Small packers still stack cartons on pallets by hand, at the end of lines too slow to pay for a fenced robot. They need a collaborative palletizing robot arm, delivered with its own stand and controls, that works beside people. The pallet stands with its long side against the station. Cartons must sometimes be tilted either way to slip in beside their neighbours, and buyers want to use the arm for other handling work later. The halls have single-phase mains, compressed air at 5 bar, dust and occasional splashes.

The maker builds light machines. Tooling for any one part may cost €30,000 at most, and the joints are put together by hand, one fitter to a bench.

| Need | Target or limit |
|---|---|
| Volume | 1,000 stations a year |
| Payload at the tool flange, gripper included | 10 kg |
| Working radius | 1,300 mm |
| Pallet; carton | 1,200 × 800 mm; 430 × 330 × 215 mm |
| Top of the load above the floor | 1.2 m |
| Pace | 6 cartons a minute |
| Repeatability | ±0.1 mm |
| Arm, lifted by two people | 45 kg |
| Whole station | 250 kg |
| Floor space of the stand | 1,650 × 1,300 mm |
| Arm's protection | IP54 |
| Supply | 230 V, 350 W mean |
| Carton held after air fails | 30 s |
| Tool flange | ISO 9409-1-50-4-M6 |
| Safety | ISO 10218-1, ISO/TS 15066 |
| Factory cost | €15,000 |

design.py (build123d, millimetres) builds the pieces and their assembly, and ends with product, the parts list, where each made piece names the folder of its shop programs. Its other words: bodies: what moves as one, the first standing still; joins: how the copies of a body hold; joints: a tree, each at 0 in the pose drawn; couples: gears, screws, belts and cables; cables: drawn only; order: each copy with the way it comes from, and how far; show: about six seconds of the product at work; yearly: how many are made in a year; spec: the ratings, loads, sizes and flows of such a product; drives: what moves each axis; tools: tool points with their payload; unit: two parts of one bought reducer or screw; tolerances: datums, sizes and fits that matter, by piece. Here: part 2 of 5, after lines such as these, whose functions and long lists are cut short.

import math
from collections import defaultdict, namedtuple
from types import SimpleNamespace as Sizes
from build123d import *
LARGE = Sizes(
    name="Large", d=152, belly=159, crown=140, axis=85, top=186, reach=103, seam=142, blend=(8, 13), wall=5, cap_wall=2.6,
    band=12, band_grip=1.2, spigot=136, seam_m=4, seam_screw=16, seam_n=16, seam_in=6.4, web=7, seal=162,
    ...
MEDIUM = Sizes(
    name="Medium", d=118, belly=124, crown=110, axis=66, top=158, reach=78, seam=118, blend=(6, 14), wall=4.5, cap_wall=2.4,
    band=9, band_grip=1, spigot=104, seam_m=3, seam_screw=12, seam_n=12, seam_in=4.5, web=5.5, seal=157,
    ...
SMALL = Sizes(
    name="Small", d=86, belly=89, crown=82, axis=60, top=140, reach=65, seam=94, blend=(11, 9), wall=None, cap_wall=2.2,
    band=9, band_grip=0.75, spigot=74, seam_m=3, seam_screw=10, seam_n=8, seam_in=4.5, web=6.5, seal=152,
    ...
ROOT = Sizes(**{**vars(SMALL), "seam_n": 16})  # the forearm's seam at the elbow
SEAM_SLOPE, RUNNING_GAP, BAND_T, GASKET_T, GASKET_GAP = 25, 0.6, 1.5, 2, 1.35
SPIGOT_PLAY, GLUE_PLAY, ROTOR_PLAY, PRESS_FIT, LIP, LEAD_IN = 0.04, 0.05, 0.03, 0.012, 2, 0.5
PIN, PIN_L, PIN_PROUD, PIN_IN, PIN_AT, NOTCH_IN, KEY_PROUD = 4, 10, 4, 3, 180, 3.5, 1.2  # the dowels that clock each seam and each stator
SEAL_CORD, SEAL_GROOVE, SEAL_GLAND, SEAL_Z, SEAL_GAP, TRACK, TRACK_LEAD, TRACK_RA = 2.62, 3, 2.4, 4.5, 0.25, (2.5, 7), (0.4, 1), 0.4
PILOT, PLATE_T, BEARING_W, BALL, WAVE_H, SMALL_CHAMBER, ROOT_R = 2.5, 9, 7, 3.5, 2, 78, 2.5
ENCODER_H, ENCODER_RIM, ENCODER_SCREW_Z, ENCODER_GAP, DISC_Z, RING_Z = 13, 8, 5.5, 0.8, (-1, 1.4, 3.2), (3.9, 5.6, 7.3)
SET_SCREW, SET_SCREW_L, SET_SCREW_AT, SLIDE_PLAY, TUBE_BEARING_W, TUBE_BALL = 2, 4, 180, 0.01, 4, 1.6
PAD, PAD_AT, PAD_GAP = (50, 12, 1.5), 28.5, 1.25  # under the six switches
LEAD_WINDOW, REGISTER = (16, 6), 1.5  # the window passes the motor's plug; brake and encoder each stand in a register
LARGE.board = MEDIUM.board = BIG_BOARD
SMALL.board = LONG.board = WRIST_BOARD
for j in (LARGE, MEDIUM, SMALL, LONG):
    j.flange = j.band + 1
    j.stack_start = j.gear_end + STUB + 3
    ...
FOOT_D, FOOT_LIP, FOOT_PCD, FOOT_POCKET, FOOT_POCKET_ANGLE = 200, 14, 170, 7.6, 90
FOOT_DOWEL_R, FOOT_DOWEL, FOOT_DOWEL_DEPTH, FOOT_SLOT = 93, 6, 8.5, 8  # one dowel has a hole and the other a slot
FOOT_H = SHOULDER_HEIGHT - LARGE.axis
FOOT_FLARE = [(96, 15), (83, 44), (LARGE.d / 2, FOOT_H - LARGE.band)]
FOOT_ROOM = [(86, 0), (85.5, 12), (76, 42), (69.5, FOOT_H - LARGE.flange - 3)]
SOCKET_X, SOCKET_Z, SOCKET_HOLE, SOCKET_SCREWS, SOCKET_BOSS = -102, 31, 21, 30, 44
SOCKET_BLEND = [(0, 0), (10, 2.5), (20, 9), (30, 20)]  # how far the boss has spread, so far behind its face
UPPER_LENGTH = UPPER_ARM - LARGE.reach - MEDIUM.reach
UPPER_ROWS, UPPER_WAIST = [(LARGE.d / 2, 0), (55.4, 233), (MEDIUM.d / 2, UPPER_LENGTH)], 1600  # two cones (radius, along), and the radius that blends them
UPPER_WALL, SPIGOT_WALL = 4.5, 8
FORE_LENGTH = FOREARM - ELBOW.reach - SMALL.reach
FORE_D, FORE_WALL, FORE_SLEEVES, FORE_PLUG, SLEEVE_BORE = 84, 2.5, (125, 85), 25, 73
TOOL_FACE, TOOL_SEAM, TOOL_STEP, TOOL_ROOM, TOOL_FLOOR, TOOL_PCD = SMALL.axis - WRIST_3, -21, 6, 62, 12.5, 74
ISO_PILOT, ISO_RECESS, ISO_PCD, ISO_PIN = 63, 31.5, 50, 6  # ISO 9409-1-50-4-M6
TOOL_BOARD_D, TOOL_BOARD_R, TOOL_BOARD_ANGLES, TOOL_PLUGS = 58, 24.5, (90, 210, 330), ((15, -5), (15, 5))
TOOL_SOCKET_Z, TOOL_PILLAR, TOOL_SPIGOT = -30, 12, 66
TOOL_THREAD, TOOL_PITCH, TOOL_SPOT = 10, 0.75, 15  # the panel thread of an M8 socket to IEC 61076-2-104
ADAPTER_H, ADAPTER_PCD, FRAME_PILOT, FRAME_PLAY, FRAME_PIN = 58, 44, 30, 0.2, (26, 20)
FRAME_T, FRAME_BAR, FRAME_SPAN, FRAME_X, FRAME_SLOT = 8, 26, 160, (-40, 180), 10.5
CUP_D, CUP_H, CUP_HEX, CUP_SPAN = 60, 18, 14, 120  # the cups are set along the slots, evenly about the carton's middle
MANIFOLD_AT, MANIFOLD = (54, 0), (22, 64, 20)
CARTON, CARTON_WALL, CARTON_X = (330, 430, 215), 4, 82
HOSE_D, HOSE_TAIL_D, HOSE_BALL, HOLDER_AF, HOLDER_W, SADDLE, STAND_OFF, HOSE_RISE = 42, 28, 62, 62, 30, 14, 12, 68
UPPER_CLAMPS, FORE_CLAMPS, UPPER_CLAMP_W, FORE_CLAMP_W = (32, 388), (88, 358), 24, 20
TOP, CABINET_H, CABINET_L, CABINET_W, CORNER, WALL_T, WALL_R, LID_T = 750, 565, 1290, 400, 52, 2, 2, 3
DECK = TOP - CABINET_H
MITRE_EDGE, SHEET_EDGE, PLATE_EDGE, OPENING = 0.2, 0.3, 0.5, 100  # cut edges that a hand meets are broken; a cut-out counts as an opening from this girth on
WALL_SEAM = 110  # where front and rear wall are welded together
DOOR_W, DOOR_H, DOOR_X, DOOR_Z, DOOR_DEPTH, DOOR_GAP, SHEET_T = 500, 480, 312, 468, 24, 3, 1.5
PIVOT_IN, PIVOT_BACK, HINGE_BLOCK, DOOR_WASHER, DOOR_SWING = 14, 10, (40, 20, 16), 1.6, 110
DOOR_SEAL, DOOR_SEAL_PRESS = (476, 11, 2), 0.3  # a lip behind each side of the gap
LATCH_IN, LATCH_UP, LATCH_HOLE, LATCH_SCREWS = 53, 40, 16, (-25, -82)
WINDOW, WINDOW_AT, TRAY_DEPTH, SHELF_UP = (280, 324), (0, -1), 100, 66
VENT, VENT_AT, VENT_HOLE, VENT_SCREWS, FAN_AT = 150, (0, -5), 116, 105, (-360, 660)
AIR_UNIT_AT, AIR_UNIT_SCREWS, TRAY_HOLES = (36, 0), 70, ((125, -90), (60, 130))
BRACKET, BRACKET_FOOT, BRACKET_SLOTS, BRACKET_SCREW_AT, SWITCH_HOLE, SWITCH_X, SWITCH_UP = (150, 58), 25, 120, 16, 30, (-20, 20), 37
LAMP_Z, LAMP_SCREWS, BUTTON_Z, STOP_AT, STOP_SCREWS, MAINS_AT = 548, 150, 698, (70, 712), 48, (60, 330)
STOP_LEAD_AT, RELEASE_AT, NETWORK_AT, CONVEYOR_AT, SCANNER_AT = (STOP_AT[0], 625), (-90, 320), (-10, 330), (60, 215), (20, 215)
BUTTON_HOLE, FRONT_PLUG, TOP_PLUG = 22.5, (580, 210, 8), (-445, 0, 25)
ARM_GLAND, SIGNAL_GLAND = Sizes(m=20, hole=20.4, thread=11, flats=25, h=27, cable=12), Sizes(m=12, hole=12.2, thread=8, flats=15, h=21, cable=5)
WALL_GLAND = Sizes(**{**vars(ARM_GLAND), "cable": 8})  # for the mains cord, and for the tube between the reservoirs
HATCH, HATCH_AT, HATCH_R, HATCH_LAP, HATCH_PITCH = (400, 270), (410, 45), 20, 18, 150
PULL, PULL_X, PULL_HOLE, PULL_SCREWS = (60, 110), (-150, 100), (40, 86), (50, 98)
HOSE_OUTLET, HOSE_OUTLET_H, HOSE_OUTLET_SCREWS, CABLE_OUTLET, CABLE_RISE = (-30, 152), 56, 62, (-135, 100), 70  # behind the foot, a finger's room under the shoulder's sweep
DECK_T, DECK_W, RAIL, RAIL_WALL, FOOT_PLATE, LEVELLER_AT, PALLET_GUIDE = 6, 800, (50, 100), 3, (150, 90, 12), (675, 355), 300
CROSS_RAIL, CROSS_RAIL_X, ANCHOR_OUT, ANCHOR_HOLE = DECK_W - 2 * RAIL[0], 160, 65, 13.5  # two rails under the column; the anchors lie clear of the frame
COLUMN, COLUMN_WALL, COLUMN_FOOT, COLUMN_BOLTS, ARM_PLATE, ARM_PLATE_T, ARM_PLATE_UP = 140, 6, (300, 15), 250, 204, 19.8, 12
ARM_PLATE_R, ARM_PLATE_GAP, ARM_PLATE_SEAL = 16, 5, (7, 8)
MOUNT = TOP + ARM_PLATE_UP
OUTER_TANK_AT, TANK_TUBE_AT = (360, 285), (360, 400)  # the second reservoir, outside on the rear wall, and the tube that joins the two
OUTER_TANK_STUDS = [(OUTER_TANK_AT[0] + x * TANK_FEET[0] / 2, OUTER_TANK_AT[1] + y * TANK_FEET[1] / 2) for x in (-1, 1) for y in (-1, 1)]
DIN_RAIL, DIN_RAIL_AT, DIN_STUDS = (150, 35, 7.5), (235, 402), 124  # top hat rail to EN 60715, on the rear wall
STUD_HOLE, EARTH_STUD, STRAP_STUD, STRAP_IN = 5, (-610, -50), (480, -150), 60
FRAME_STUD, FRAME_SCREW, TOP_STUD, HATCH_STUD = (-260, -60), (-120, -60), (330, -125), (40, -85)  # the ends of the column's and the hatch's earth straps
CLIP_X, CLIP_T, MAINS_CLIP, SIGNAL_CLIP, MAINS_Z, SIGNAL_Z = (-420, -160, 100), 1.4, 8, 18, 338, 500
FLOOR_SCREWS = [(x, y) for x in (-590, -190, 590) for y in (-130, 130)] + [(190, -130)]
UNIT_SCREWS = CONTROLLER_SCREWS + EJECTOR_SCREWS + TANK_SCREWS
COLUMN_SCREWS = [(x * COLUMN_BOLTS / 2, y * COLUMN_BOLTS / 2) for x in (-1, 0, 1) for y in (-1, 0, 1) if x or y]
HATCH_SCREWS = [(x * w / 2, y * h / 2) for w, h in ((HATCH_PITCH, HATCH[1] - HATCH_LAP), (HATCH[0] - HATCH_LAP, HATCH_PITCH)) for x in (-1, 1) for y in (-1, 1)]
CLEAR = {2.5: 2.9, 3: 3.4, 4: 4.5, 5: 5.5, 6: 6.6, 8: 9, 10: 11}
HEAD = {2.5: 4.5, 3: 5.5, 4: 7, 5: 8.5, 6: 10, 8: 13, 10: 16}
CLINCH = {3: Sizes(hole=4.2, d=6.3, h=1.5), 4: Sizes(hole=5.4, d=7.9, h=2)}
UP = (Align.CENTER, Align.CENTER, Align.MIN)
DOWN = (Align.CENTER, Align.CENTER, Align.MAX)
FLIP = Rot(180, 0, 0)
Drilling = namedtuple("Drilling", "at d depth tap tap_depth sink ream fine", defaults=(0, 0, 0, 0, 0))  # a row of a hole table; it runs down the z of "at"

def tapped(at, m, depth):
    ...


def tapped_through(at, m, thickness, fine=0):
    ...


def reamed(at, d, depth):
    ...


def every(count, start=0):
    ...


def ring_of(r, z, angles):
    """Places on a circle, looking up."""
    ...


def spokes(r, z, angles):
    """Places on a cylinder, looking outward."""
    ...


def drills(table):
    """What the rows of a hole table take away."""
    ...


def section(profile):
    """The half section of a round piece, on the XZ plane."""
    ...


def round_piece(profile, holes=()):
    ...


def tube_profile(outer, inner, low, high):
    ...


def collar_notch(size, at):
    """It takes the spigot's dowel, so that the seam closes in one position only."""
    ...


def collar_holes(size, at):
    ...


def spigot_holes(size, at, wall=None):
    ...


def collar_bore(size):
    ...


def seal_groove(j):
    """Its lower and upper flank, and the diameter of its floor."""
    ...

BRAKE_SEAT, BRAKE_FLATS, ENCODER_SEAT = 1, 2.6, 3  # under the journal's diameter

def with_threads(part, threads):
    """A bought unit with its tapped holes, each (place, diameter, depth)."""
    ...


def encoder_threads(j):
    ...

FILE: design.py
def make_brake_disc(j):
    with BuildPart() as disc:
        with BuildSketch(Plane.XY.offset(j.plate_top + 2.1)):
            Circle((j.journal - BRAKE_SEAT) / 2 + 0.05)
            Rectangle(j.journal - BRAKE_FLATS + 0.1, j.journal, mode=Mode.INTERSECT)
        bore = extrude(amount=4, mode=Mode.PRIVATE)
        with Locations((0, 0, j.plate_top + 2.1)):
            Cylinder(j.brake_pcd / 2 - 3, 4, align=UP)
        add(bore, mode=Mode.SUBTRACT)
    return disc.part


def make_encoder(j):
    """Its heads read the disc from the step and the ring from the wall."""
    pilot, wide, narrow, seat, roof = (j.encoder_pilot - SPIGOT_PLAY) / 2, j.disc_d / 2 + ENCODER_GAP, j.ring_d / 2 + ENCODER_GAP, (j.tube_bearing - PRESS_FIT) / 2, ENCODER_RIM + TUBE_BEARING_W
    profile = [(wide, -REGISTER), (pilot, -REGISTER, 0.4), (pilot, 0), (j.encoder / 2, 0), (j.encoder / 2, ENCODER_RIM, 0.3), (narrow + 1.7, ENCODER_RIM), (seat + 1.5, ENCODER_H), (seat - 0.8, ENCODER_H),
               (seat - 0.8, roof), (seat, roof), (seat, ENCODER_RIM, 0.3), (narrow, ENCODER_RIM), (narrow, DISC_Z[2] + ENCODER_GAP), (wide, DISC_Z[2] + ENCODER_GAP)]
    with BuildPart() as case:
        revolve(section([(r, j.brake_top + z, *edge) for r, z, *edge in profile]), Axis.Z)
        with Locations(*(at * Pos(0, 0, ENCODER_RIM) for at, _, _ in encoder_threads(j))):
            CounterBoreHole(CLEAR[2.5] / 2, HEAD[2.5] / 2 + 0.2, ENCODER_RIM - ENCODER_SCREW_Z)
    return case.part


def disc_wheel(j):
    """It turns with the motor: its seat, its rim and its heights."""
    return j.journal - ENCODER_SEAT, j.disc_d, [j.brake_top + z for z in DISC_Z]


def ring_wheel(j):
    """It turns with the cable tube, and so with the joint's output."""
    return j.tube_seat - SLIDE_PLAY, j.ring_d, [j.brake_top + z for z in RING_Z]


def wheel_threads(seat, rim, heights):
    return [(spokes(rim / 2, heights[1], [SET_SCREW_AT])[0], SET_SCREW, (rim - seat) / 2 + 0.1)]


def set_screw_place(seat, rim, heights):
    return spokes(seat / 2 + SET_SCREW_L, heights[1], [SET_SCREW_AT])[0]


def make_encoder_wheel(seat, rim, heights):
    bore, (low, _, top) = seat / 2 + SLIDE_PLAY, heights
    return with_threads(round_piece([(bore, low, 0.3), (rim / 2, low), (rim / 2, top), (bore, top)]), wheel_threads(seat, rim, heights))


def make_thermal_pad():
    with BuildPart() as pad:
        Box(*PAD, align=UP)
    return pad.part


def make_joint_seal(j):
    """An X-ring on the floor of its groove."""
    with BuildPart() as ring:
        with BuildSketch(Plane.XZ):
            with Locations(((seal_groove(j)[2] - SEAL_CORD) / 2, 0)):
                Rectangle(0.7 * SEAL_CORD, 0.7 * SEAL_CORD)
                with GridLocations(0.6 * SEAL_CORD, 0.6 * SEAL_CORD, 2, 2):
                    Circle(0.2 * SEAL_CORD)
        revolve(axis=Axis.Z)
    return ring.part


def make_tube_grommet(j):
    """Its collar lies on the tube's end, at z = 0; it is slit, to go round the wires."""
    seat = j.tube / 2 - j.tube_wall + 0.1
    return round_piece([(seat - 1.3, -5), (seat, -5, 0.4), (seat, 0), (j.tube_seat / 2 + 0.5, 0), (j.tube_seat / 2 + 0.5, 1.5, 0.5), (seat - 1.3, 1.5, 0.8)])


def make_pillar(length):
    with BuildPart() as pillar:
        revolve(section([(0, 0), (3.245, 0, 0.44), (3.245, length, 0.44), (0, length)]), Axis.Z)
        with BuildSketch():
            RegularPolygon(2.75, 6, major_radius=False, rotation=30)
        extrude(amount=length, mode=Mode.INTERSECT)
        revolve(section([(0, 0), (0, -6), (1.5, -6, 0.3), (1.5, -0.75), (1.175, -0.75), (1.175, 0)]), Axis.Z)
        with Locations((0, 0, length)):
            Cylinder(1.5, 6, align=DOWN, mode=Mode.SUBTRACT)
    return pillar.part


KEYPAD_SOCKET = (9.5, 4.3, 7)  # JST GH with five ways, on its back


def make_keypad():
    with BuildPart() as pad:
        Cylinder(18, 2.6, align=UP)
        chamfer(pad.edges().sort_by(Axis.Z)[-1], 0.6)
        with Locations((0, 0, 2.6), *ring_of(11.5, 2.6, every(4))):
            Cone(4, 3.4, 0.6, align=UP)
        Box(*KEYPAD_SOCKET, align=DOWN)
    return pad.part


# ================================================================ foot, links and tool end
def foot_pocket(grow=0):
    """The outline of a bolt's pocket, about +x."""
    with BuildSketch() as pocket:
        half = math.radians(FOOT_POCKET_ANGLE / 2)
        apex, wide = FOOT_PCD / 2 - (FOOT_POCKET + grow) / math.sin(half), math.tan(half)
        Polygon((apex, 0), (130, -(130 - apex) * wide), (130, (130 - apex) * wide), align=None)
        fillet(pocket.vertices().sort_by(Axis.X)[0], FOOT_POCKET + grow)
    return pocket.sketch


def socket_boss(behind, spread):
    """A section of the socket's boss."""
    with BuildSketch(Plane.YZ.offset(SOCKET_X + behind)) as boss:
        with BuildLine():
            side = SOCKET_BOSS / 2 + spread
            Polyline((side, SOCKET_Z), (side + 1.8, -5), (-side - 1.8, -5), (-side, SOCKET_Z))
            ThreePointArc((-side, SOCKET_Z), (0, SOCKET_Z + side - 1), (side, SOCKET_Z))
        make_face()
    return boss.sketch


def foot_skin(stock=0):
    with BuildPart() as foot:
        with BuildSketch(Plane.XZ):
            with BuildLine():
                seat, top = LARGE.d / 2 - BAND_T + stock * 0.8, FOOT_H + stock
                Polyline(FOOT_FLARE[2], (seat, FOOT_FLARE[2][1]), (seat - stock * 0.2, top), (0, top), (0, -stock), (FOOT_D / 2 + stock / 24, -stock), (FOOT_D / 2 - 0.5, 12))
                RadiusArc((FOOT_D / 2 - 0.5, 12), FOOT_FLARE[0], -4)
                ThreePointArc(*FOOT_FLARE)
            make_face()
        revolve(axis=Axis.Z)
        loft([socket_boss(*row) for row in SOCKET_BLEND])
        if stock:
            extrude(socket_boss(0, 0), amount=-1.5 * stock)
        split(bisect_by=Plane.XY.offset(-stock), keep=Keep.TOP)
        for a in every(4, 45):
            extrude(foot_pocket().moved(Rot(0, 0, a) * Pos(0, 0, FOOT_LIP + 1.2)), amount=FOOT_H, taper=-1.1, mode=Mode.SUBTRACT)
    return foot.part


def foot_r(below):
    """The flare's radius, so far below the band."""
    flare = Edge.make_three_point_arc(*((r, 0, z) for r, z in FOOT_FLARE))
    return flare.arc_center.X - math.sqrt(flare.radius ** 2 - (FOOT_FLARE[2][1] - below - flare.arc_center.Z) ** 2)


def foot_room():
    with BuildPart() as room:
        revolve(section([(0, -5), (FOOT_ROOM[0][0] + 0.2, -5), *FOOT_ROOM[1:], (0, FOOT_ROOM[-1][1])]), Axis.Z)
        for a in every(4, 45):
            extrude(foot_pocket(6).moved(Rot(0, 0, a) * Pos(0, 0, -6)), amount=FOOT_H, taper=-1.3, mode=Mode.SUBTRACT)
        with BuildSketch(Plane.XY.offset(-5)):  # behind the socket
            with Locations((SOCKET_X + 27, 0)):
                RectangleRounded(42, SOCKET_HOLE + 4, 4)
        extrude(amount=SOCKET_Z + 18, taper=1.5)
    return room.part


FOOT_BOLTS = ring_of(FOOT_PCD / 2, FOOT_LIP, every(4, 45))
SOCKET = Pos(SOCKET_X, 0, SOCKET_Z) * Rot(0, -90, 0) * Rot(0, 0, -90)


def foot_holes():
    return [*(Drilling(p, CLEAR[8], FOOT_LIP + 1) for p in FOOT_BOLTS), reamed(Pos(0, FOOT_DOWEL_R) * FLIP, FOOT_DOWEL, FOOT_DOWEL_DEPTH + 0.5),
            Drilling(SOCKET, SOCKET_HOLE, 10), *(tapped(SOCKET * Pos(x * SOCKET_SCREWS / 2, 0, 0), 3, 8) for x in (-1, 1)), *collar_holes(LARGE, Pos(0, 0, FOOT_H))]


def make_foot():
    with BuildPart() as foot:
        add(foot_skin())
        add(foot_room(), mode=Mode.SUBTRACT)
        with Locations((0, 0, FOOT_H - LARGE.flange - 2)):
            Cylinder(LARGE.spigot / 2, 3, mode=Mode.SUBTRACT)
        add(round_piece(collar_bore(LARGE)).moved(Pos(0, 0, FOOT_H)), mode=Mode.SUBTRACT)
        with Locations(*FOOT_BOLTS):
            Cylinder(7, 2, align=UP, mode=Mode.SUBTRACT)
        add(collar_notch(LARGE, Pos(0, 0, FOOT_H)), mode=Mode.SUBTRACT)
        add(drills(foot_holes()), mode=Mode.SUBTRACT)
        with BuildSketch(Pos(0, -FOOT_DOWEL_R)):
            SlotOverall(FOOT_SLOT, FOOT_DOWEL + SPIGOT_PLAY, rotation=90)
        extrude(amount=FOOT_DOWEL_DEPTH, mode=Mode.SUBTRACT)
    return foot.part


UPPER_SIDE = FilletPolyline(*UPPER_ROWS, radius=UPPER_WAIST)


def upper_r(along):
    return next(v.X for e in UPPER_SIDE.edges() if (e @ 0).Y <= along <= (e @ 1).Y or (e @ 1).Y <= along <= (e @ 0).Y for v in e.intersect(Plane.ZX.offset(along)).vertices())


def upper_arm_body(stock=0):
    low, high = LARGE.spigot / 2 - SPIGOT_PLAY / 2 + stock, MEDIUM.spigot / 2 - SPIGOT_PLAY / 2 + stock
    start, end = -LARGE.flange - stock, UPPER_LENGTH + MEDIUM.flange + stock
    with BuildPart() as arm:
        with BuildSketch(Plane.XZ.rotated((0, 0, 90))):
            with BuildLine():
                FilletPolyline(*UPPER_ROWS, radius=UPPER_WAIST)
                near, far = ([(r, z + 0.8 * way * stock)] * bool(stock) for (r, z), way in ((UPPER_ROWS[0], -1), (UPPER_ROWS[-1], 1)))
                Polyline(UPPER_ROWS[-1], *far, (high, UPPER_LENGTH + stock), (high, end - LEAD_IN), (high - LEAD_IN, end), (0, end),
                         (0, start), (low - LEAD_IN, start), (low, start + LEAD_IN), (low, -stock), *near, UPPER_ROWS[0])
            make_face()
        revolve(axis=Axis.Z)
    return arm.part


def upper_arm_room(beyond=1):
    low, high = LARGE.spigot / 2 - SPIGOT_WALL - 1, MEDIUM.spigot / 2 - SPIGOT_WALL
    inside = [(r - UPPER_WALL, z) for r, z in ((upper_r(24), 24), UPPER_ROWS[1], (upper_r(UPPER_LENGTH - 24), UPPER_LENGTH - 24))]
    start, end = -LARGE.flange - beyond, UPPER_LENGTH + MEDIUM.flange + beyond
    with BuildPart() as room:
        with BuildSketch(Plane.XZ.rotated((0, 0, 90))):
            with BuildLine():
                FilletPolyline(*inside, radius=UPPER_WAIST)
                Polyline(inside[-1], (high, UPPER_LENGTH - 2), (high, end), (0, end), (0, start), (low, start), (low, 2), inside[0])
            make_face()
        revolve(axis=Axis.Z)
    return room.part


def upper_arm_holes():
    return spigot_holes(LARGE, Pos(), SPIGOT_WALL + 1) + spigot_holes(MEDIUM, Pos(0, 0, UPPER_LENGTH) * FLIP, SPIGOT_WALL)


def make_upper_arm():
    with BuildPart() as arm:
        add(upper_arm_body())
        add(upper_arm_room(), mode=Mode.SUBTRACT)
        add(drills(upper_arm_holes()), mode=Mode.SUBTRACT)
    return arm.part


def sleeve_profile(length):
    spigot, plug, bore = (SMALL.spigot - SPIGOT_PLAY) / 2, FORE_D / 2 - FORE_WALL - 0.15, SMALL.spigot / 2 - 6
    return [(bore, -SMALL.flange, LEAD_IN), (spigot, -SMALL.flange, LEAD_IN), (spigot, 0), (SMALL.d / 2, 0), (SMALL.d / 2, length - 12), (FORE_D / 2, length),
            (plug, length), (plug, length + FORE_PLUG, 1), (SLEEVE_BORE / 2, length + FORE_PLUG), (SLEEVE_BORE / 2, 12), (bore, 3)]


def make_elbow_sleeve():
    return round_piece(sleeve_profile(FORE_SLEEVES[0]), spigot_holes(ROOT, Pos(), 6))


def make_wrist_sleeve():
    return round_piece(sleeve_profile(FORE_SLEEVES[1]), spigot_holes(SMALL, Pos(), 6))


def make_forearm_tube():
    return round_piece(tube_profile(FORE_D, FORE_D - 2 * FORE_WALL, 0, FORE_LENGTH - sum(FORE_SLEEVES)))


TOOL_SCREWS = ring_of(TOOL_PCD / 2, TOOL_SEAM, every(8, 22.5))
TOOL_SOCKET = spokes(SMALL.d / 2 - 1.5, TOOL_SOCKET_Z, [0])[0]
TOOL_PIN = Rot(0, 0, PIN_AT) * Pos(TOOL_PCD / 2 + 1, 0, TOOL_SEAM)  # it clocks the flange on the collar
TOOL_COLLAR = [(TOOL_SPIGOT / 2, TOOL_SEAM, LEAD_IN), (SMALL.d / 2, TOOL_SEAM, 0.3), (SMALL.d / 2, -SMALL.band), (SMALL.d / 2 - BAND_T, -SMALL.band), (SMALL.d / 2 - BAND_T, 0),
               (SMALL.spigot / 2, 0, LEAD_IN), (SMALL.spigot / 2, -SMALL.flange - 1), (TOOL_SPIGOT / 2, -SMALL.flange - 1)]
TOOL_FLANGE = [(0, TOOL_FACE + 6), (ISO_RECESS / 2, TOOL_FACE + 6), (ISO_RECESS / 2, TOOL_FACE, LEAD_IN), (ISO_PILOT / 2 - 0.01, TOOL_FACE, LEAD_IN), (ISO_PILOT / 2 - 0.01, TOOL_FACE + TOOL_STEP),
               (SMALL.d / 2, TOOL_FACE + TOOL_STEP, 0.8), (SMALL.d / 2, TOOL_SEAM, 0.3), ((TOOL_SPIGOT - SPIGOT_PLAY) / 2, TOOL_SEAM), ((TOOL_SPIGOT - SPIGOT_PLAY) / 2, TOOL_SEAM + 2.5, LEAD_IN),
               (TOOL_ROOM / 2, TOOL_SEAM + 2.5), (TOOL_ROOM / 2, TOOL_FACE + TOOL_FLOOR), (0, TOOL_FACE + TOOL_FLOOR)]
ISO_SCREWS = ring_of(ISO_PCD / 2, TOOL_FACE, every(4, 45))
ISO_DOWEL = Pos(ISO_PCD / 2, 0, TOOL_FACE)
TOOL_SCREW_SEAT = 15  # below the seam


def tool_collar_holes():
    return collar_holes(SMALL, Pos()) + [tapped(p * FLIP, 3, 6.5) for p in TOOL_SCREWS] + [reamed(TOOL_PIN * FLIP, PIN, PIN_L - PIN_PROUD + 0.5)]


def make_tool_collar():
    with BuildPart() as collar:
        revolve(section(TOOL_COLLAR), Axis.Z)
        add(collar_notch(SMALL, Pos()), mode=Mode.SUBTRACT)
        add(drills(tool_collar_holes()), mode=Mode.SUBTRACT)
    return collar.part


def tool_flange_holes():
    return [*(tapped(p * FLIP, 6, 8) for p in ISO_SCREWS), reamed(ISO_DOWEL * FLIP, ISO_PIN, 8), *(Drilling(p, CLEAR[3], TOOL_SCREW_SEAT + 1) for p in TOOL_SCREWS),
            *(tapped(p, 3, 6.5) for p in ring_of(TOOL_BOARD_R, TOOL_FACE + TOOL_FLOOR, TOOL_BOARD_ANGLES)), reamed(TOOL_PIN, PIN + 0.05, PIN_PROUD + 1.5),
            tapped_through(TOOL_SOCKET, TOOL_THREAD, (SMALL.d - TOOL_ROOM) / 2 - 1.5, TOOL_PITCH)]


def make_tool_flange():
    with BuildPart() as flange:
        revolve(section(TOOL_FLANGE), Axis.Z)
        with Locations(*(p * Pos(0, 0, -TOOL_SCREW_SEAT) for p in TOOL_SCREWS)):
            Cylinder(3, 10, align=DOWN, mode=Mode.SUBTRACT)
        with Locations(TOOL_SOCKET):
            Cylinder(TOOL_SPOT / 2, 3, align=UP, mode=Mode.SUBTRACT)
        add(drills(tool_flange_holes()), mode=Mode.SUBTRACT)
    return flange.part


def make_tool_socket():
    with BuildPart() as socket:
        with BuildSketch():
            RegularPolygon(6, 6, major_radius=False)
        extrude(amount=3.5)
        revolve(section([(0, -9), (TOOL_THREAD / 2, -9, 0.5), (TOOL_THREAD / 2, 0), (4, 0), (4, 9, 0.5), (3, 9), (3, 4), (0, 4)]), Axis.Z)
    return socket.part


def make_base_socket():
    with BuildPart() as socket:
        with BuildSketch():
            RectangleRounded(38, 28, 5)
            with GridLocations(SOCKET_SCREWS, 0, 2, 1):
                Circle(CLEAR[3] / 2, mode=Mode.SUBTRACT)
        extrude(amount=3)
        with BuildSketch():
            RectangleRounded(23, 26, 3)
        extrude(amount=24)
        with Locations((0, 0, 12)):
            Box(17, 17, 12, align=UP, mode=Mode.SUBTRACT)
    return socket.part


def make_socket_lever():
    """It pivots on the socket's sides, and its bail lies over the plug."""
    with BuildPart() as lever:
        with BuildSketch(Plane.YZ):
            with Locations((8, 21)):
                SlotOverall(26, 8, rotation=90)
            with Locations((11, 29)):
                Rectangle(7, 10)
        extrude(amount=15, both=True)
        Box(27.4, 26.4, 80, mode=Mode.SUBTRACT)
        with Locations((-12.6, 8, 12), (12.6, 8, 12)):
            Cylinder(2.5, 2.2, rotation=(0, 90, 0))
    return lever.part


PLUG_L, PLUG_GLAND = 72, Sizes(m=20, thread=6, flats=22, h=22, cable=ARM_GLAND.cable)
PLUG_THREADS = [(Pos(0, 0, PLUG_L), PLUG_GLAND.m, PLUG_GLAND.thread + 2)]


def make_base_plug():
    with BuildPart() as plug:
        with Locations((0, 0, 13)):
            Box(17.1, 17.1, 11, align=UP)
        with BuildSketch(Plane.XY.offset(24)):
            RectangleRounded(27, 25.6, 4)
        extrude(amount=34)
        with BuildSketch(Plane.XY.offset(58)):
            RectangleRounded(27, 25.6, 4)
        extrude(amount=PLUG_L - 58, taper=3)
    return with_threads(plug.part, PLUG_THREADS)


# ================================================================ gripper
ADAPTER = [(12, 4, LEAD_IN), (ISO_RECESS / 2 - 0.02, 4, LEAD_IN), (ISO_RECESS / 2 - 0.02, 0), (ISO_PILOT / 2, 0, LEAD_IN), (ISO_PILOT / 2, -ADAPTER_H, LEAD_IN),
           ((FRAME_PILOT - FRAME_PLAY) / 2, -ADAPTER_H), ((FRAME_PILOT - FRAME_PLAY) / 2, -ADAPTER_H - PILOT, LEAD_IN), (12, -ADAPTER_H - PILOT, LEAD_IN)]
ADAPTER_FLUTE, ADAPTER_SEAT = 11.5, 13.5
ADAPTER_SCREWS = ring_of(ADAPTER_PCD / 2, 0, every(4))
MANIFOLD_SCREWS = [Pos(0, y) for y in (-20, 20)]
ADAPTER_PIN = ring_of(FRAME_PIN[0], 0, FRAME_PIN[1:])[0]
CUPS = [(CARTON_X + x * CUP_SPAN / 2, y * FRAME_SPAN / 2) for y in (-1, 1) for x in (-1, 1)]


def adapter_holes():
    return [*(Drilling(p, CLEAR[6], ADAPTER_SEAT + 1) for p in ring_of(ISO_PCD / 2, 0, every(4, 45))), reamed(Pos(ISO_PCD / 2, 0), ISO_PIN + 0.05, 8),
            *(tapped(Pos(0, 0, -ADAPTER_H) * p * FLIP, 5, 10) for p in ADAPTER_SCREWS), reamed(Pos(0, 0, -ADAPTER_H) * ADAPTER_PIN * FLIP, PIN, PIN_L - PIN_PROUD + 0.5)]


def make_gripper_adapter():
    """Its pilot, screws and pin are those of ISO 9409-1-50-4-M6."""
    with BuildPart() as adapter:
        revolve(section(ADAPTER), Axis.Z)
        with BuildSketch(Plane.XY.offset(-ADAPTER_SEAT)):
            with PolarLocations(ISO_PCD / 2 + 6, 4, 45):
                SlotCenterToCenter(12, ADAPTER_FLUTE)
        extrude(amount=-ADAPTER_H, mode=Mode.SUBTRACT)
        add(drills(adapter_holes()), mode=Mode.SUBTRACT)
    return adapter.part


def frame_outline():
    left, right = FRAME_X
    with BuildSketch() as outline:
        with Locations(*(((left + right) / 2, y * FRAME_SPAN / 2) for y in (-1, 1))):
            Rectangle(right - left, FRAME_BAR)
        with Locations((left, 0)):
            Rectangle(MANIFOLD_AT[0] + MANIFOLD[0] - left, FRAME_SPAN, align=(Align.MIN, Align.CENTER))
        fillet(outline.vertices(), 8)
        with Locations(*(((left + right) / 2, y * FRAME_SPAN / 2) for y in (-1, 1))):
            SlotOverall(right - left - 24, FRAME_SLOT, mode=Mode.SUBTRACT)
        Circle(FRAME_PILOT / 2, mode=Mode.SUBTRACT)
    return outline.sketch


def frame_holes():
    top = Pos(0, 0, FRAME_T)
    return [*(Drilling(top * p, CLEAR[5], FRAME_T + 1) for p in ADAPTER_SCREWS), *(tapped_through(top * Pos(MANIFOLD_AT) * p, 4, FRAME_T) for p in MANIFOLD_SCREWS),
            reamed(top * ADAPTER_PIN, PIN + 0.1, FRAME_T + 2)]


def opening_edges(faces):
    return [e for face in faces for wire in face.inner_wires() if wire.length > OPENING for e in wire.edges()]


def plate(outline, thickness, holes=(), edge=0, open_sides=(0, -1)):
    """edge: how far the openings are broken, and the outline on its open sides; 0 is the lower side and -1 the upper."""
    with BuildPart() as piece:
        extrude(outline, amount=thickness, dir=(0, 0, 1))
        if edge:
            faces = piece.faces().sort_by(Axis.Z)
            chamfer([*opening_edges(faces), *(e for k in open_sides for e in faces[k].outer_wire().edges())], edge)
        if holes:
            add(drills(holes), mode=Mode.SUBTRACT)
    return piece.part


def make_gripper_frame():
    return plate(frame_outline(), FRAME_T, frame_holes())


def make_cup_stem():
    with BuildPart() as stem:
        with BuildSketch():
            RegularPolygon(8.5, 6, major_radius=False)
        extrude(amount=-CUP_HEX)
        revolve(section([(0, 16), (5, 16, 0.6), (5, 0), (4, 0), (4, -CUP_HEX - 3.5), (4.85, -CUP_HEX - 3.5), (4, -CUP_HEX - 6.3), (4, -CUP_HEX - 7), (0, -CUP_HEX - 7)]), Axis.Z)
        Hole(1.75)
        with Locations((0, 0, 16)):
            Hole(2.5, 6)
    return stem.part


def make_suction_cup():
    roof = 4.4 - CUP_H
    return round_piece([(4, 0), (7, 0), (7, -5.6), (CUP_D * 0.37, roof + 2.1), (CUP_D / 2, 0.75 - CUP_H), (CUP_D / 2, -CUP_H), (CUP_D * 0.33, roof), (4, roof), (4, -6.3), (4.85, -3.5), (4, -3.5)])


def make_push_in_elbow(m, tube):
    """Its thread points down, its mouth along +x at a height of twice the tube."""
    with BuildPart() as elbow:
        Cylinder(m / 2, m * 0.8, align=DOWN)
        Cylinder(tube + 0.5, 2 * tube, align=UP)
        with Locations((0, 0, 2 * tube)):
            Sphere(tube + 0.8)
            Cylinder(tube + 0.3, 3.5 * tube, rotation=(0, 90, 0), align=UP)
            Cylinder(tube / 2 + 0.05, 3.5 * tube, rotation=(0, 90, 0), align=UP, mode=Mode.SUBTRACT)
            Cylinder(m / 4, 4 * tube, align=DOWN, mode=Mode.SUBTRACT)
    return elbow.part


def make_manifold():
    with BuildPart() as block:
        Box(*MANIFOLD, align=UP)
        fillet(block.edges().filter_by(Axis.Z), 2)
        Cylinder(7, MANIFOLD[2] + 12, align=UP)
        with Locations((0, 0, 6)):
            Cylinder(4.05, 40, align=UP, mode=Mode.SUBTRACT)
        with Locations((-5, 0, 12), (5, 0, 12)):
            Cylinder(2.05, MANIFOLD[1], rotation=(90, 0, 0), mode=Mode.SUBTRACT)
        with Locations(*MANIFOLD_SCREWS):
            Hole(CLEAR[4] / 2)
    return block.part


def make_carton():
    with BuildPart() as carton:
        Box(*CARTON, align=DOWN)
        chamfer(carton.edges(), 2)
        with Locations((0, 0, -CARTON_WALL)):
            Box(*(v - 2 * CARTON_WALL for v in CARTON), align=DOWN, mode=Mode.SUBTRACT)
        Box(2, CARTON[1], 4, mode=Mode.SUBTRACT)  # where its flaps meet
    return carton.part


# ================================================================ hose pack
def clamp_radii(along, width):
    return [upper_r(along + way * width / 2) + 0.02 for way in (-1, 1)]


CLAMPS = {"Shoulder": (*clamp_radii(UPPER_CLAMPS[0], UPPER_CLAMP_W), UPPER_CLAMP_W), "Elbow": (*clamp_radii(UPPER_CLAMPS[1], UPPER_CLAMP_W), UPPER_CLAMP_W),
          "Forearm": (SMALL.d / 2, SMALL.d / 2, FORE_CLAMP_W)}


def saddle_of(low, high, width):
    return Pos((low + high) / 2 + SADDLE, 0, 0) * Rot(0, 90, 0)


def make_band_clamp(low, high, width):
    with BuildPart() as clamp:
        revolve(section([(0, -width / 2), (low + 0.8, -width / 2), (high + 0.8, width / 2), (0, width / 2)]), Axis.Z)
        with Locations(saddle_of(low, high, width)):
            Box(width, 20, SADDLE + 3, align=DOWN)
            with Locations((0, -18, -11), (0, 18, -11)):  # trunnions and bolt
                Cylinder(6.5, width, rotation=(0, 90, 0))
                Cylinder(5.7, width, rotation=(0, 90, 0), mode=Mode.SUBTRACT)
            with Locations((0, 0, -8.5)):
                with GridLocations(0, 13.5, 1, 2):
                    Box(width, 4.5, 11, mode=Mode.SUBTRACT)
            with Locations((0, 4, -10)):
                Cylinder(3, 62, rotation=(90, 0, 0))
            Cylinder(3, 10.5, align=DOWN, mode=Mode.SUBTRACT)
        revolve(section([(0, -width), (1.5 * low - 0.5 * high, -width), (1.5 * high - 0.5 * low, width), (0, width)]), Axis.Z, mode=Mode.SUBTRACT)
    return clamp.part


STAND_OFF_BAR, HOLDER_SEAT, HOLDER_RISE = 20, 10, HOSE_RISE - SADDLE - STAND_OFF
STAND_OFF_HOLES = [Drilling(Pos(0, 0, STAND_OFF), CLEAR[6], STAND_OFF + 1)]


def make_hose_stand_off():
    return plate(Rectangle(STAND_OFF_BAR, STAND_OFF_BAR), STAND_OFF, STAND_OFF_HOLES)


def make_hose_holder():
    with BuildPart() as holder:
        with BuildSketch(Plane.YZ):
            with Locations((0, HOLDER_RISE)):
                RegularPolygon(HOLDER_AF / 2, 8, major_radius=False, rotation=22.5)
                Rectangle(HOLDER_AF + 14, 12)
            Rectangle(26, 16, align=(Align.CENTER, Align.MIN))
            with Locations((0, HOLDER_RISE)):
                Circle(HOSE_D / 2 + 1, mode=Mode.SUBTRACT)
        extrude(amount=HOLDER_W / 2, both=True)
        with Locations((0, 0, 2 * HOLDER_RISE)):
            CounterBoreHole(CLEAR[6] / 2, 5.5, 2 * HOLDER_RISE - HOLDER_SEAT)
    return holder.part


def square_of(side):
    return [(x * side / 2, y * side / 2) for x in (-1, 1) for y in (-1, 1)]


def make_hose_outlet():
    with BuildPart() as elbow:
        with BuildSketch():
            RectangleRounded(HOSE_OUTLET_SCREWS + 12, HOSE_OUTLET_SCREWS + 12, 6)
            with Locations(*square_of(HOSE_OUTLET_SCREWS)):
                Circle(CLEAR[4] / 2, mode=Mode.SUBTRACT)
        extrude(amount=4)
        for r, mode in ((HOSE_D / 2 + 5, Mode.ADD), (HOSE_D / 2 + 0.5, Mode.SUBTRACT)):
            Cylinder(r, HOSE_OUTLET_H, align=UP, mode=mode)
            with Locations((0, 0, HOSE_OUTLET_H)):
                Sphere(r + 0.6, mode=mode)
                Cylinder(r - 0.2, 45, rotation=(0, -90, 0), align=UP, mode=mode)
    return elbow.part


# ================================================================ cabinet
def wall_face(x, y, turn):
    """A face of the cabinet from outside: x to the right, y up from the floor, z outward."""
    return Pos(x, y, 0) * Rot(0, 0, turn) * Rot(90, 0, 0)


END, SIDE = CABINET_L / 2, CABINET_W / 2
FRONT, REAR, LEFT, RIGHT = wall_face(0, -SIDE, 0), wall_face(0, SIDE, 180), wall_face(-END, 0, -90), wall_face(END, 0, 90)
LEFT_CORNER = wall_face(CORNER / 2 - END, CORNER / 2 - SIDE, -45)
WALL_LOW, WALL_H = DECK + LID_T, CABINET_H - 2 * LID_T
FRONT_PATH = [(-END, WALL_SEAM), (-END, CORNER - SIDE), (CORNER - END, -SIDE), (END - CORNER, -SIDE), (END, CORNER - SIDE), (END, WALL_SEAM)]
REAR_PATH = [(END, WALL_SEAM), (END, SIDE - CORNER), (END - CORNER, SIDE), (CORNER - END, SIDE), (-END, SIDE - CORNER), (-END, WALL_SEAM)]
GROMMET_HOLE = 14


def pair(x, y, span, d):
    return [(x - span / 2, y, d), (x + span / 2, y, d)]


def vent_cuts(x, y):
    return [(x, y, VENT_HOLE), *((x + a, y + b, CLEAR[4]) for a, b in square_of(VENT_SCREWS))]


# Cut-outs are (x, y, diameter) or (x, y, width, height), and a corner's radius if it isn't 2; by the leg of the path that they lie in
FRONT_CUTS = {0: (LEFT, [(*STOP_LEAD_AT, GROMMET_HOLE), *pair(*STOP_AT, STOP_SCREWS, CLEAR[4]), (*MAINS_AT, WALL_GLAND.hole),
                         *((*p, SIGNAL_GLAND.hole) for p in (RELEASE_AT, NETWORK_AT))]),
              1: (LEFT_CORNER, [(0, BUTTON_Z, BUTTON_HOLE), (0, LAMP_Z, GROMMET_HOLE), *((0, LAMP_Z + way * LAMP_SCREWS / 2, CLEAR[4]) for way in (-1, 1))]),
              2: (FRONT, [FRONT_PLUG, *((side * DOOR_X, DOOR_Z, DOOR_W + 2 * DOOR_GAP, DOOR_H + 2 * DOOR_GAP) for side in (-1, 1))]),
              4: (RIGHT, [(*p, SIGNAL_GLAND.hole) for p in (CONVEYOR_AT, SCANNER_AT)])}

REAR_CUTS = {2: (REAR, vent_cuts(*FAN_AT) + [(-x, z, STUD_HOLE) for x in CLIP_X for z in (MAINS_Z, SIGNAL_Z)] + pair(*DIN_RAIL_AT, DIN_STUDS, STUD_HOLE)
                 + [(*TANK_TUBE_AT, WALL_GLAND.hole), *((*p, STUD_HOLE) for p in OUTER_TANK_STUDS)])}
MAINS, TANK_TUBE = LEFT * Pos(MAINS_AT), REAR * Pos(TANK_TUBE_AT)


def cut_outs(cuts):
    with BuildSketch() as holes:
        for x, y, *size in cuts:
            with Locations((x, y)):
                Circle(size[0] / 2) if len(size) == 1 else RectangleRounded(*(*size, 2)[:3])
    return holes.sketch


def bent(path, t, r):
    """The section of a strip whose outside runs along the path, turning left."""
    points = [Vector(p) for p in path]
    lefts = [Vector(0, 0, 1).cross((b - a).normalized()) for a, b in zip(points, points[1:])]
    inside = [p + (a + b) * (t / (1 + a.dot(b))) for p, a, b in zip(points, lefts[:1] + lefts, lefts + lefts[-1:])]
    with BuildSketch() as strip:
        with BuildLine():
            FilletPolyline(*points, radius=r + t)
            FilletPolyline(*inside, radius=r)
            Line(points[0], inside[0])
            Line(points[-1], inside[-1])
        make_face()
    return strip.sketch


def wall(path, cuts):
    with BuildPart() as sheet:
        extrude(bent(path, WALL_T, WALL_R).moved(Pos(0, 0, WALL_LOW)), amount=WALL_H, dir=(0, 0, 1))
        for face, table in cuts.values():
            extrude(cut_outs(table).moved(face), amount=WALL_T + 1, both=True, mode=Mode.SUBTRACT)
        chamfer(opening_edges(sheet.faces()), SHEET_EDGE)
    return sheet.part


def make_front_wall():
    return wall(FRONT_PATH, FRONT_CUTS)


def make_rear_wall():
    return wall(REAR_PATH, REAR_CUTS)


def cabinet_outline(cuts):
    with BuildSketch() as outline:
        Rectangle(CABINET_L, CABINET_W)
        chamfer(outline.vertices(), CORNER)
        fillet(outline.vertices(), WALL_R + WALL_T)
        add(cut_outs(cuts), mode=Mode.SUBTRACT)
    return outline.sketch


TOP_SCREWS = [Pos(HATCH_AT) * Pos(p) for p in HATCH_SCREWS], [Pos(HOSE_OUTLET) * Pos(p) for p in square_of(HOSE_OUTLET_SCREWS)]
HATCH_OPENING = [v - 2 * HATCH_LAP for v in HATCH]


def round_arm_plate(gap):
    """Width, height and corner radius, so far outside it."""
    return ARM_PLATE + 2 * gap, ARM_PLATE + 2 * gap, ARM_PLATE_R + gap


def top_outline():
    nuts = [(p.position.X, p.position.Y, CLINCH[4].hole) for row in TOP_SCREWS for p in row]
    return cabinet_outline([(0, 0, *round_arm_plate(ARM_PLATE_GAP)), (*HATCH_AT, *HATCH_OPENING), (*HOSE_OUTLET, HOSE_D), (*CABLE_OUTLET, ARM_GLAND.hole), (*TOP_STUD, STUD_HOLE), TOP_PLUG, *nuts])


def make_cabinet_top():
    return plate(top_outline(), LID_T, edge=SHEET_EDGE, open_sides=[-1])


def floor_outline():
    studs = [(*EARTH_STUD, STUD_HOLE), (*FRAME_STUD, STUD_HOLE), *pair(0, STRAP_STUD[1], 2 * STRAP_STUD[0], STUD_HOLE)]
    return cabinet_outline([(0, 0, COLUMN_FOOT[0] + 10, COLUMN_FOOT[0] + 10), *studs, *((*p, CLEAR[6] + 1) for p in FLOOR_SCREWS + UNIT_SCREWS)])


def make_cabinet_floor():
    return plate(floor_outline(), LID_T, edge=SHEET_EDGE, open_sides=[0])


PULL_HOLES = [Pos(x * PULL_SCREWS[0] / 2, y * PULL_SCREWS[1] / 2) for x in (-1, 1) for y in (-1, 1)]
PULL_SEATS = [Pos(x, 0) * p for x in PULL_X for p in PULL_HOLES]


def hatch_outline():
    nuts = [(p.position.X, p.position.Y, CLINCH[3].hole) for p in PULL_SEATS]
    with BuildSketch() as outline:
        RectangleRounded(*HATCH, HATCH_R)
        add(cut_outs([*((x, 0, *PULL_HOLE) for x in PULL_X), *((*p, CLEAR[4] + 0.5) for p in HATCH_SCREWS), (*HATCH_STUD, STUD_HOLE), *nuts]), mode=Mode.SUBTRACT)
    return outline.sketch


def make_hatch():
    return plate(hatch_outline(), WALL_T, edge=SHEET_EDGE)


def make_hatch_seal():
    with BuildPart() as seal:
        with BuildSketch():
            RectangleRounded(*HATCH, HATCH_R)
            add(cut_outs([(0, 0, *HATCH_OPENING), *((*p, CLEAR[4] + 0.5) for p in HATCH_SCREWS)]), mode=Mode.SUBTRACT)
        extrude(amount=GASKET_T)
    return seal.part


def make_arm_plate_seal():
    """It fills the gap in the cabinet's top, and lets the column flex."""
    thick, high = ARM_PLATE_SEAL
    with BuildPart() as seal:
        with BuildSketch():
            RectangleRounded(*round_arm_plate(thick))
        extrude(amount=high)
        chamfer(seal.edges().group_by(Axis.Z)[0], thick - ARM_PLATE_GAP)
        extrude(arm_plate_outline(), amount=high, mode=Mode.SUBTRACT)
    return seal.part


def make_door_seal():
    return plate(Rectangle(*DOOR_SEAL[:2]), DOOR_SEAL[2])


def make_flush_pull():
    with BuildPart() as pull:
        with BuildSketch():
            RectangleRounded(*PULL, 4)
            with Locations(*PULL_HOLES):
                Circle(CLEAR[3] / 2, mode=Mode.SUBTRACT)
        extrude(amount=2)
        for less, low, mode in ((1, -14, Mode.ADD), (5, -12, Mode.SUBTRACT)):
            with BuildSketch(Plane.XY.offset(low)):
                RectangleRounded(PULL_HOLE[0] - less, PULL_HOLE[1] - less, 4)
            extrude(amount=2 - low, mode=mode)
        with Locations((0, 16, 0)):
            Box(PULL_HOLE[0] - 4, 40, 4)
    return pull.part


CORNER_RELIEF = 1  # between the end of a pan's flange and the bend of the next


def pan(width, height, depth, cuts, holes=()):
    """A tray bent from one sheet. Its floor's outside lies on z = 0, and its flanges stand toward -z."""
    setback = 2 * (2 * SHEET_T + CORNER_RELIEF)
    with BuildPart() as tray:
        for across, along, turn in ((width, height, 0), (height, width, 90)):
            u = bent([(across / 2, -depth), (across / 2, 0), (-across / 2, 0), (-across / 2, -depth)], SHEET_T, SHEET_T)
            extrude(u.moved(Rot(0, 0, turn) * Rot(90, 0, 0)), amount=(along - setback) / 2, both=True)
        extrude(cut_outs(cuts), amount=SHEET_T + 1, both=True, mode=Mode.SUBTRACT)
        rims = [e for e in tray.edges().group_by(Axis.Z)[0] if e.length > depth]
        chamfer(rims + opening_edges(tray.faces()), SHEET_EDGE)
        if holes:
            add(drills(holes), mode=Mode.SUBTRACT)
    return tray.part


def door_cuts(side):
    x = -side * (DOOR_W / 2 - LATCH_IN)
    return [(x, LATCH_UP, LATCH_HOLE), *((x, LATCH_UP + y, CLEAR[4]) for y in LATCH_SCREWS), *(vent_cuts(*VENT_AT) if side > 0 else [(*WINDOW_AT, *WINDOW)])]


def door_pivots(side):
    """On the door's lower and upper edge, looking away from it."""
    return [Pos(side * (DOOR_W / 2 - PIVOT_IN), way * DOOR_H / 2, -PIVOT_BACK) * Rot(-way * 90, 0, 0) for way in (-1, 1)]


def door_stud(side):
    """On the door's hinge edge, looking away from it."""
    return Pos(side * DOOR_W / 2, STRAP_IN - DOOR_H / 2, -DOOR_DEPTH / 2 - SHEET_T) * Rot(0, side * 90, 0) * Rot(0, 0, 90)


def door_holes(side):
    return [*(Drilling(p, 6.3, SHEET_T + 1) for p in door_pivots(side)), Drilling(door_stud(side), STUD_HOLE, SHEET_T + 1)]


def make_left_door():
    return pan(DOOR_W, DOOR_H, DOOR_DEPTH, door_cuts(-1), door_holes(-1))


def make_right_door():
    return pan(DOOR_W, DOOR_H, DOOR_DEPTH, door_cuts(1), door_holes(1))


TRAY = (WINDOW[0] + 6, WINDOW[1] + 6, TRAY_DEPTH)
TRAY_CUTS = [*((-x, y, GROMMET_HOLE) for x, y in TRAY_HOLES), *pair(-AIR_UNIT_AT[0], AIR_UNIT_AT[1], AIR_UNIT_SCREWS, CLEAR[4])]  # from behind


def make_air_tray():
    return pan(*TRAY, TRAY_CUTS)


SHELF, BRACKET_OUT = (TRAY[0] - 2 * SHEET_T, TRAY_DEPTH - SHEET_T - 2), 64


def shelf_outline():
    with BuildSketch() as outline:
        Rectangle(*SHELF, align=(Align.CENTER, Align.MAX))
        chamfer(outline.vertices().group_by(Axis.Y)[-1], 3)
        add(cut_outs([(x, -BRACKET_OUT - BRACKET_SCREW_AT, CLEAR[3]) for x in BRACKET_SCREW_X]), mode=Mode.SUBTRACT)
    return outline.sketch


def make_air_shelf():
    return plate(shelf_outline(), SHEET_T, edge=SHEET_EDGE)


BRACKET_PATH = [(0, BRACKET[1]), (0, 0), (BRACKET_FOOT, 0)]
BRACKET_CUTS = [*((x, SWITCH_UP, SWITCH_HOLE, SWITCH_HOLE) for x in SWITCH_X),
                *(cut for x in (-BRACKET_SLOTS / 2, BRACKET_SLOTS / 2) for cut in ((x, BRACKET[1] - 6, 12, 40, 5.5), *pair(x, BRACKET[1] - 5, 21, 3), *pair(x, BRACKET[1] - 25, 21, 3)))]
BRACKET_SCREW_X = (-BRACKET_SLOTS / 2, 0, BRACKET_SLOTS / 2)
BRACKET_NUTS = [Pos(x, SHEET_T, -BRACKET_SCREW_AT) * Rot(-90, 0, 0) for x in BRACKET_SCREW_X]


def make_switch_bracket():
    """Its face lies on z = 0, its foot on y = 0."""
    with BuildPart() as bracket:
        extrude(bent(BRACKET_PATH, SHEET_T, SHEET_T).moved(Rot(0, 90, 0)), amount=BRACKET[0] / 2, both=True)
        extrude(cut_outs(BRACKET_CUTS), amount=SHEET_T + 1, both=True, mode=Mode.SUBTRACT)
        with Locations(*BRACKET_NUTS):
            Hole(CLINCH[3].hole / 2)
    return bracket.part


HINGE_OFFSET = HINGE_BLOCK[1] / 2 + WALL_T - PIVOT_BACK
HINGE_HOLES = [tapped_through(Pos(0, -HINGE_OFFSET, HINGE_BLOCK[2]), 5, HINGE_BLOCK[2])]


def make_hinge_block():
    return plate(Rectangle(*HINGE_BLOCK[:2]), HINGE_BLOCK[2], HINGE_HOLES)


STOP_ANGLE = (25, 3, 120)  # leg, wall, length


def make_door_stop():
    leg, t, length = STOP_ANGLE
    return plate(Polygon((0, 0), (leg, 0), (leg, t), (t, t), (t, leg), (0, leg), align=None), length)


# ================================================================ underframe and column
def rail_tube(length):
    """Along x."""
    w, h = RAIL
    with BuildPart() as tube:
        with BuildSketch(Plane.YZ):
            RectangleRounded(w, h, 2 * RAIL_WALL)
            RectangleRounded(w - 2 * RAIL_WALL, h - 2 * RAIL_WALL, RAIL_WALL, mode=Mode.SUBTRACT)
        extrude(amount=length / 2, both=True)
    return tube.part


def rail(length):
    """Mitred to the outside length; its outer face is at -y."""
    with BuildPart() as tube:
        add(rail_tube(length + 2))
        for way in (-1, 1):
            split(bisect_by=Plane((way * (length - RAIL[0]) / 2, 0, 0), z_dir=(way, 1, 0)), keep=Keep.BOTTOM)
        fillet([e for mitre in tube.faces() if mitre.inner_wires() for e in mitre.outer_wire().edges()], MITRE_EDGE)
    return tube.part


def make_long_rail():
    return rail(CABINET_L)


def make_end_rail():
    return rail(DECK_W)


def make_cross_rail():
    return rail_tube(CROSS_RAIL)


def make_pallet_guide():
    return rail_tube(PALLET_GUIDE)


def make_tube_plug():
    with BuildPart() as plug:
        with BuildSketch():
            RectangleRounded(*RAIL, 2 * RAIL_WALL)
        extrude(amount=5)
        chamfer(plug.edges().group_by(Axis.Z)[-1], 2)
        for z, height, less in ((0, 16, 2), (-5, 1, -0.1), (-9, 1, -0.1), (-13, 1, -0.1)):  # its skirt and three ribs
            with BuildSketch(Plane.XY.offset(z)):
                RectangleRounded(*(v - 2 * RAIL_WALL - less for v in RAIL), RAIL_WALL + 1)
                RectangleRounded(*(v - 2 * RAIL_WALL - 6 for v in RAIL), RAIL_WALL - 1, mode=Mode.SUBTRACT)
            extrude(amount=-height)
    return plug.part


DECK_PLATE = (CABINET_L - 8, DECK_W - 8, 6)  # length, width, corner radius


def deck_outline():
    with BuildSketch() as outline:
        RectangleRounded(*DECK_PLATE)
    return outline.sketch


def deck_holes():
    return [*(tapped_through(Pos(*p, DECK_T), 6, DECK_T) for p in FLOOR_SCREWS + UNIT_SCREWS), *(tapped_through(Pos(*p, DECK_T), 8, DECK_T) for p in COLUMN_SCREWS)]


def make_deck():
    return plate(deck_outline(), DECK_T, deck_holes(), PLATE_EDGE, open_sides=[-1])


LEVELLER_OFFSET = FOOT_PLATE[0] / 2 - 25
FOOT_PLATE_HOLES = [tapped_through(Pos(LEVELLER_OFFSET, 0, FOOT_PLATE[2]), 16, FOOT_PLATE[2])]


def foot_plate_outline():
    with BuildSketch() as outline:
        RectangleRounded(*FOOT_PLATE[:2], 10)
    return outline.sketch


def make_outrigger():
    return plate(foot_plate_outline(), FOOT_PLATE[2], FOOT_PLATE_HOLES)


def make_leveller():
    """Its base swivels on the stud, so the lug can be turned outward at any height."""
    with BuildPart() as foot:
        revolve(section([(0, 0), (40, 0, 1), (40, 9), (16, 22), (8, 22), (8, 120, 1.2), (0, 120)]), Axis.Z)
        with BuildSketch(Plane.XY.offset(22)):
            RegularPolygon(11, 6, major_radius=False)
        extrude(amount=12)
        with BuildSketch():  # the lug for the anchor in the floor
            SlotCenterPoint((0, ANCHOR_OUT / 2), (0, ANCHOR_OUT), 36)
            with Locations((0, ANCHOR_OUT)):
                Circle(ANCHOR_HOLE / 2, mode=Mode.SUBTRACT)
        extrude(amount=8)
    return foot.part


COLUMN_H = MOUNT - ARM_PLATE_T - DECK - COLUMN_FOOT[1]


def make_column():
    with BuildPart() as tube:
        with BuildSketch():
            RectangleRounded(COLUMN, COLUMN, 2 * COLUMN_WALL)
            RectangleRounded(COLUMN - 2 * COLUMN_WALL, COLUMN - 2 * COLUMN_WALL, COLUMN_WALL, mode=Mode.SUBTRACT)
        extrude(amount=COLUMN_H)
    return tube.part


def column_foot_outline():
    with BuildSketch() as outline:
        RectangleRounded(COLUMN_FOOT[0], COLUMN_FOOT[0], 12)
        Circle(30, mode=Mode.SUBTRACT)
    return outline.sketch


def column_foot_holes():
    t = COLUMN_FOOT[1]
    return [*(Drilling(Pos(*p, t), CLEAR[8], t + 1) for p in COLUMN_SCREWS), tapped_through(Pos(*FRAME_SCREW, t), 5, t)]


def make_column_base():
    return plate(column_foot_outline(), COLUMN_FOOT[1], column_foot_holes())


def arm_plate_outline():
    with BuildSketch() as outline:
        RectangleRounded(*round_arm_plate(0))
    return outline.sketch


def arm_plate_holes():
    return [*(tapped_through(p, 8, ARM_PLATE_T) for p in ring_of(FOOT_PCD / 2, ARM_PLATE_T, every(4, 45))), *(reamed(p, 6, 11) for p in ring_of(FOOT_DOWEL_R, ARM_PLATE_T, (90, 270)))]


def make_arm_plate():
    return plate(arm_plate_outline(), ARM_PLATE_T, arm_plate_holes(), PLATE_EDGE, open_sides=[-1])


# ================================================================ bought units of the cabinet; each stands on its panel at z = 0
def back_threads(points, depth):
    return [(Pos(x, y) * FLIP, 4, depth) for x, y, *_ in points]


LATCH_THREADS = back_threads([(0, y) for y in LATCH_SCREWS], 5.5)
CAM_Z = -DOOR_DEPTH - STOP_ANGLE[1] - 0.6


def make_latch_plate():
    with BuildPart() as latch:
        with BuildSketch():
            with Locations((0, -LATCH_UP)):
                SlotOverall(120, 30, rotation=90)
        extrude(amount=6.5)
        chamfer(latch.edges().group_by(Axis.Z)[-1], 2)
        Cylinder(LATCH_HOLE / 2 - 0.2, -CAM_Z - 0.1, align=DOWN)
        Hole(4.55)
    return with_threads(latch.part, LATCH_THREADS)


HANDLE_THREADS = [(Pos(0, 0, CAM_Z - 2.8) * FLIP, 4, 8)]


def make_latch_handle():
    with BuildPart() as handle:
        with BuildSketch(Plane.XY.offset(6.6)):
            with Locations((0, -LATCH_UP)):
                SlotOverall(100, 18, rotation=90)
        extrude(amount=6)
        chamfer(handle.edges().group_by(Axis.Z)[-1], 1.5)
        with Locations((0, -2 * LATCH_UP + 6, 12.6)):  # the lock
            Cylinder(6, 2)
        with Locations((0, 0, CAM_Z)):
            Cylinder(4.5, 7 - CAM_Z, align=UP)
            Box(6, 6, 2.8, align=DOWN)
    return with_threads(handle.part, HANDLE_THREADS)


def make_latch_cam():
    with BuildPart() as cam:
        with BuildSketch():
            with Locations((LATCH_IN / 2 - 5, 0)):
                SlotOverall(LATCH_IN + 10, 20)
            Rectangle(6.05, 6.05, mode=Mode.SUBTRACT)
        extrude(amount=3)
        chamfer(cam.faces().sort_by(Axis.Z)[0].outer_wire().edges(), 1.5)  # its lead-in
    return cam.part


VENT_THREADS = back_threads(square_of(VENT_SCREWS), 7)


def make_filter_grille():
    with BuildPart() as grille:
        with BuildSketch():
            RectangleRounded(VENT, VENT, 4)
        extrude(amount=13)
        Cylinder(VENT_HOLE / 2, 8.5, align=UP, mode=Mode.SUBTRACT)
        with Locations(*(Pos(0, (k - 4.5) * 13, 12) * Rot(-35, 0, 0) for k in range(10))):
            Box(VENT - 12, 5.5, 8, mode=Mode.SUBTRACT)
    return with_threads(grille.part, VENT_THREADS)


FAN_T = 38


def make_fan():
    with BuildPart() as fan:
        with BuildSketch():
            RectangleRounded(120, 120, 6)
            Circle(VENT_HOLE / 2, mode=Mode.SUBTRACT)
            Circle(24)
            with Locations(*square_of(VENT_SCREWS)):
                Circle(CLEAR[4] / 2, mode=Mode.SUBTRACT)
        extrude(amount=FAN_T)
        with Locations(*(p * Rot(40, 0, 0) for p in ring_of(40, FAN_T / 2, every(7)))):
            Box(37, 30, 1.5)
    return fan.part


GUARD_T = 1


def make_fan_guard():
    with BuildPart() as guard:
        with BuildSketch():
            for r in range(57, 8, -8):
                Circle(r + 1)
                Circle(r - 1, mode=Mode.SUBTRACT)
            for turn in (45, 135):
                Rectangle(VENT_SCREWS * math.sqrt(2), 3, rotation=turn)
            with Locations(*square_of(VENT_SCREWS)):
                Circle(5)
                Circle(CLEAR[4] / 2, mode=Mode.SUBTRACT)
        extrude(amount=GUARD_T)
    return guard.part


LAMP_THREADS = back_threads([(0, way * LAMP_SCREWS / 2) for way in (-1, 1)], 9.5)
LAMP, LENS_H, LENSES = (66, 210, 46), 26, (42, 6, -30)


def lamp_section(grow=0):
    with BuildSketch() as outline:
        with BuildLine():
            w, rise = LAMP[0] / 2 + grow, LAMP[2] + grow
            Polyline((w, rise - w), (w, 0), (-w, 0), (-w, rise - w))
            ThreePointArc((-w, rise - w), (0, rise), (w, rise - w))
        make_face()
    return outline.sketch.moved(Rot(90, 0, 0))


def make_signal_lamp():
    with BuildPart() as lamp:
        extrude(lamp_section(), amount=LAMP[1] / 2, both=True)
        fillet(lamp.edges().filter_by(Plane.XZ).filter_by(lambda e: e.center().Z > 1), 12)
        with Locations(*((0, y, 16) for y in LENSES)):
            Box(LAMP[0], LENS_H, LAMP[2], align=UP, mode=Mode.SUBTRACT)
    return with_threads(lamp.part, LAMP_THREADS)


def make_lamp_lens():
    with BuildPart() as lens:
        extrude(lamp_section(), amount=LENS_H / 2, both=True)
        split(bisect_by=Plane.XY.offset(16))
    return lens.part


STOP_THREADS, STOP_BOX = back_threads(pair(0, 0, STOP_SCREWS, 4), 9.5), (72, 66, 72)
STOP_GLAND = Pos(0, -STOP_BOX[1] / 2, 24) * Rot(90, 0, 0)


def make_stop_box():
    with BuildPart() as box:
        Box(*STOP_BOX, align=UP)
        fillet(box.edges().filter_by(Axis.Z), 6)
        chamfer(box.edges().group_by(Axis.Z)[-1], 2)
        add(make_cable_gland(SIGNAL_GLAND).moved(STOP_GLAND))
    return with_threads(box.part, STOP_THREADS)


def make_stop_button():
    return round_piece([(0, 0), (14, 0), (14, 12), (11, 12), (11, 17), (20, 19), (20, 27, 2.5), (0, 29)])


def make_power_button():
    return round_piece([(0, -34), (9, -34), (9, -14), (11, -14), (11, 0), (14.5, 0), (14.5, 7, 1), (11, 7), (11, 11, 1), (0, 11)])


LUG_T, LUG_WIRE = 0.8, (17.8, 0, 2.5)


def make_cable_gland(g):
    bore, neck = g.cable / 2 + 0.1, g.flats / 2 - 0.7
    with BuildPart() as gland:
        revolve(section([(bore, -g.thread), (g.m / 2, -g.thread, 0.7), (g.m / 2, 0), (neck, 0), (neck, 0.75 * g.h), (bore + 2, g.h), (bore, g.h)]), Axis.Z)
        for z, height in ((1, 0.2 * g.h), (2 + 0.2 * g.h, 0.4 * g.h)):  # body and dome nut
            with BuildSketch(Plane.XY.offset(z)):
                RegularPolygon(g.flats / 2, 6, major_radius=False)
                Circle(g.m / 2, mode=Mode.SUBTRACT)
            extrude(amount=height)
    return gland.part
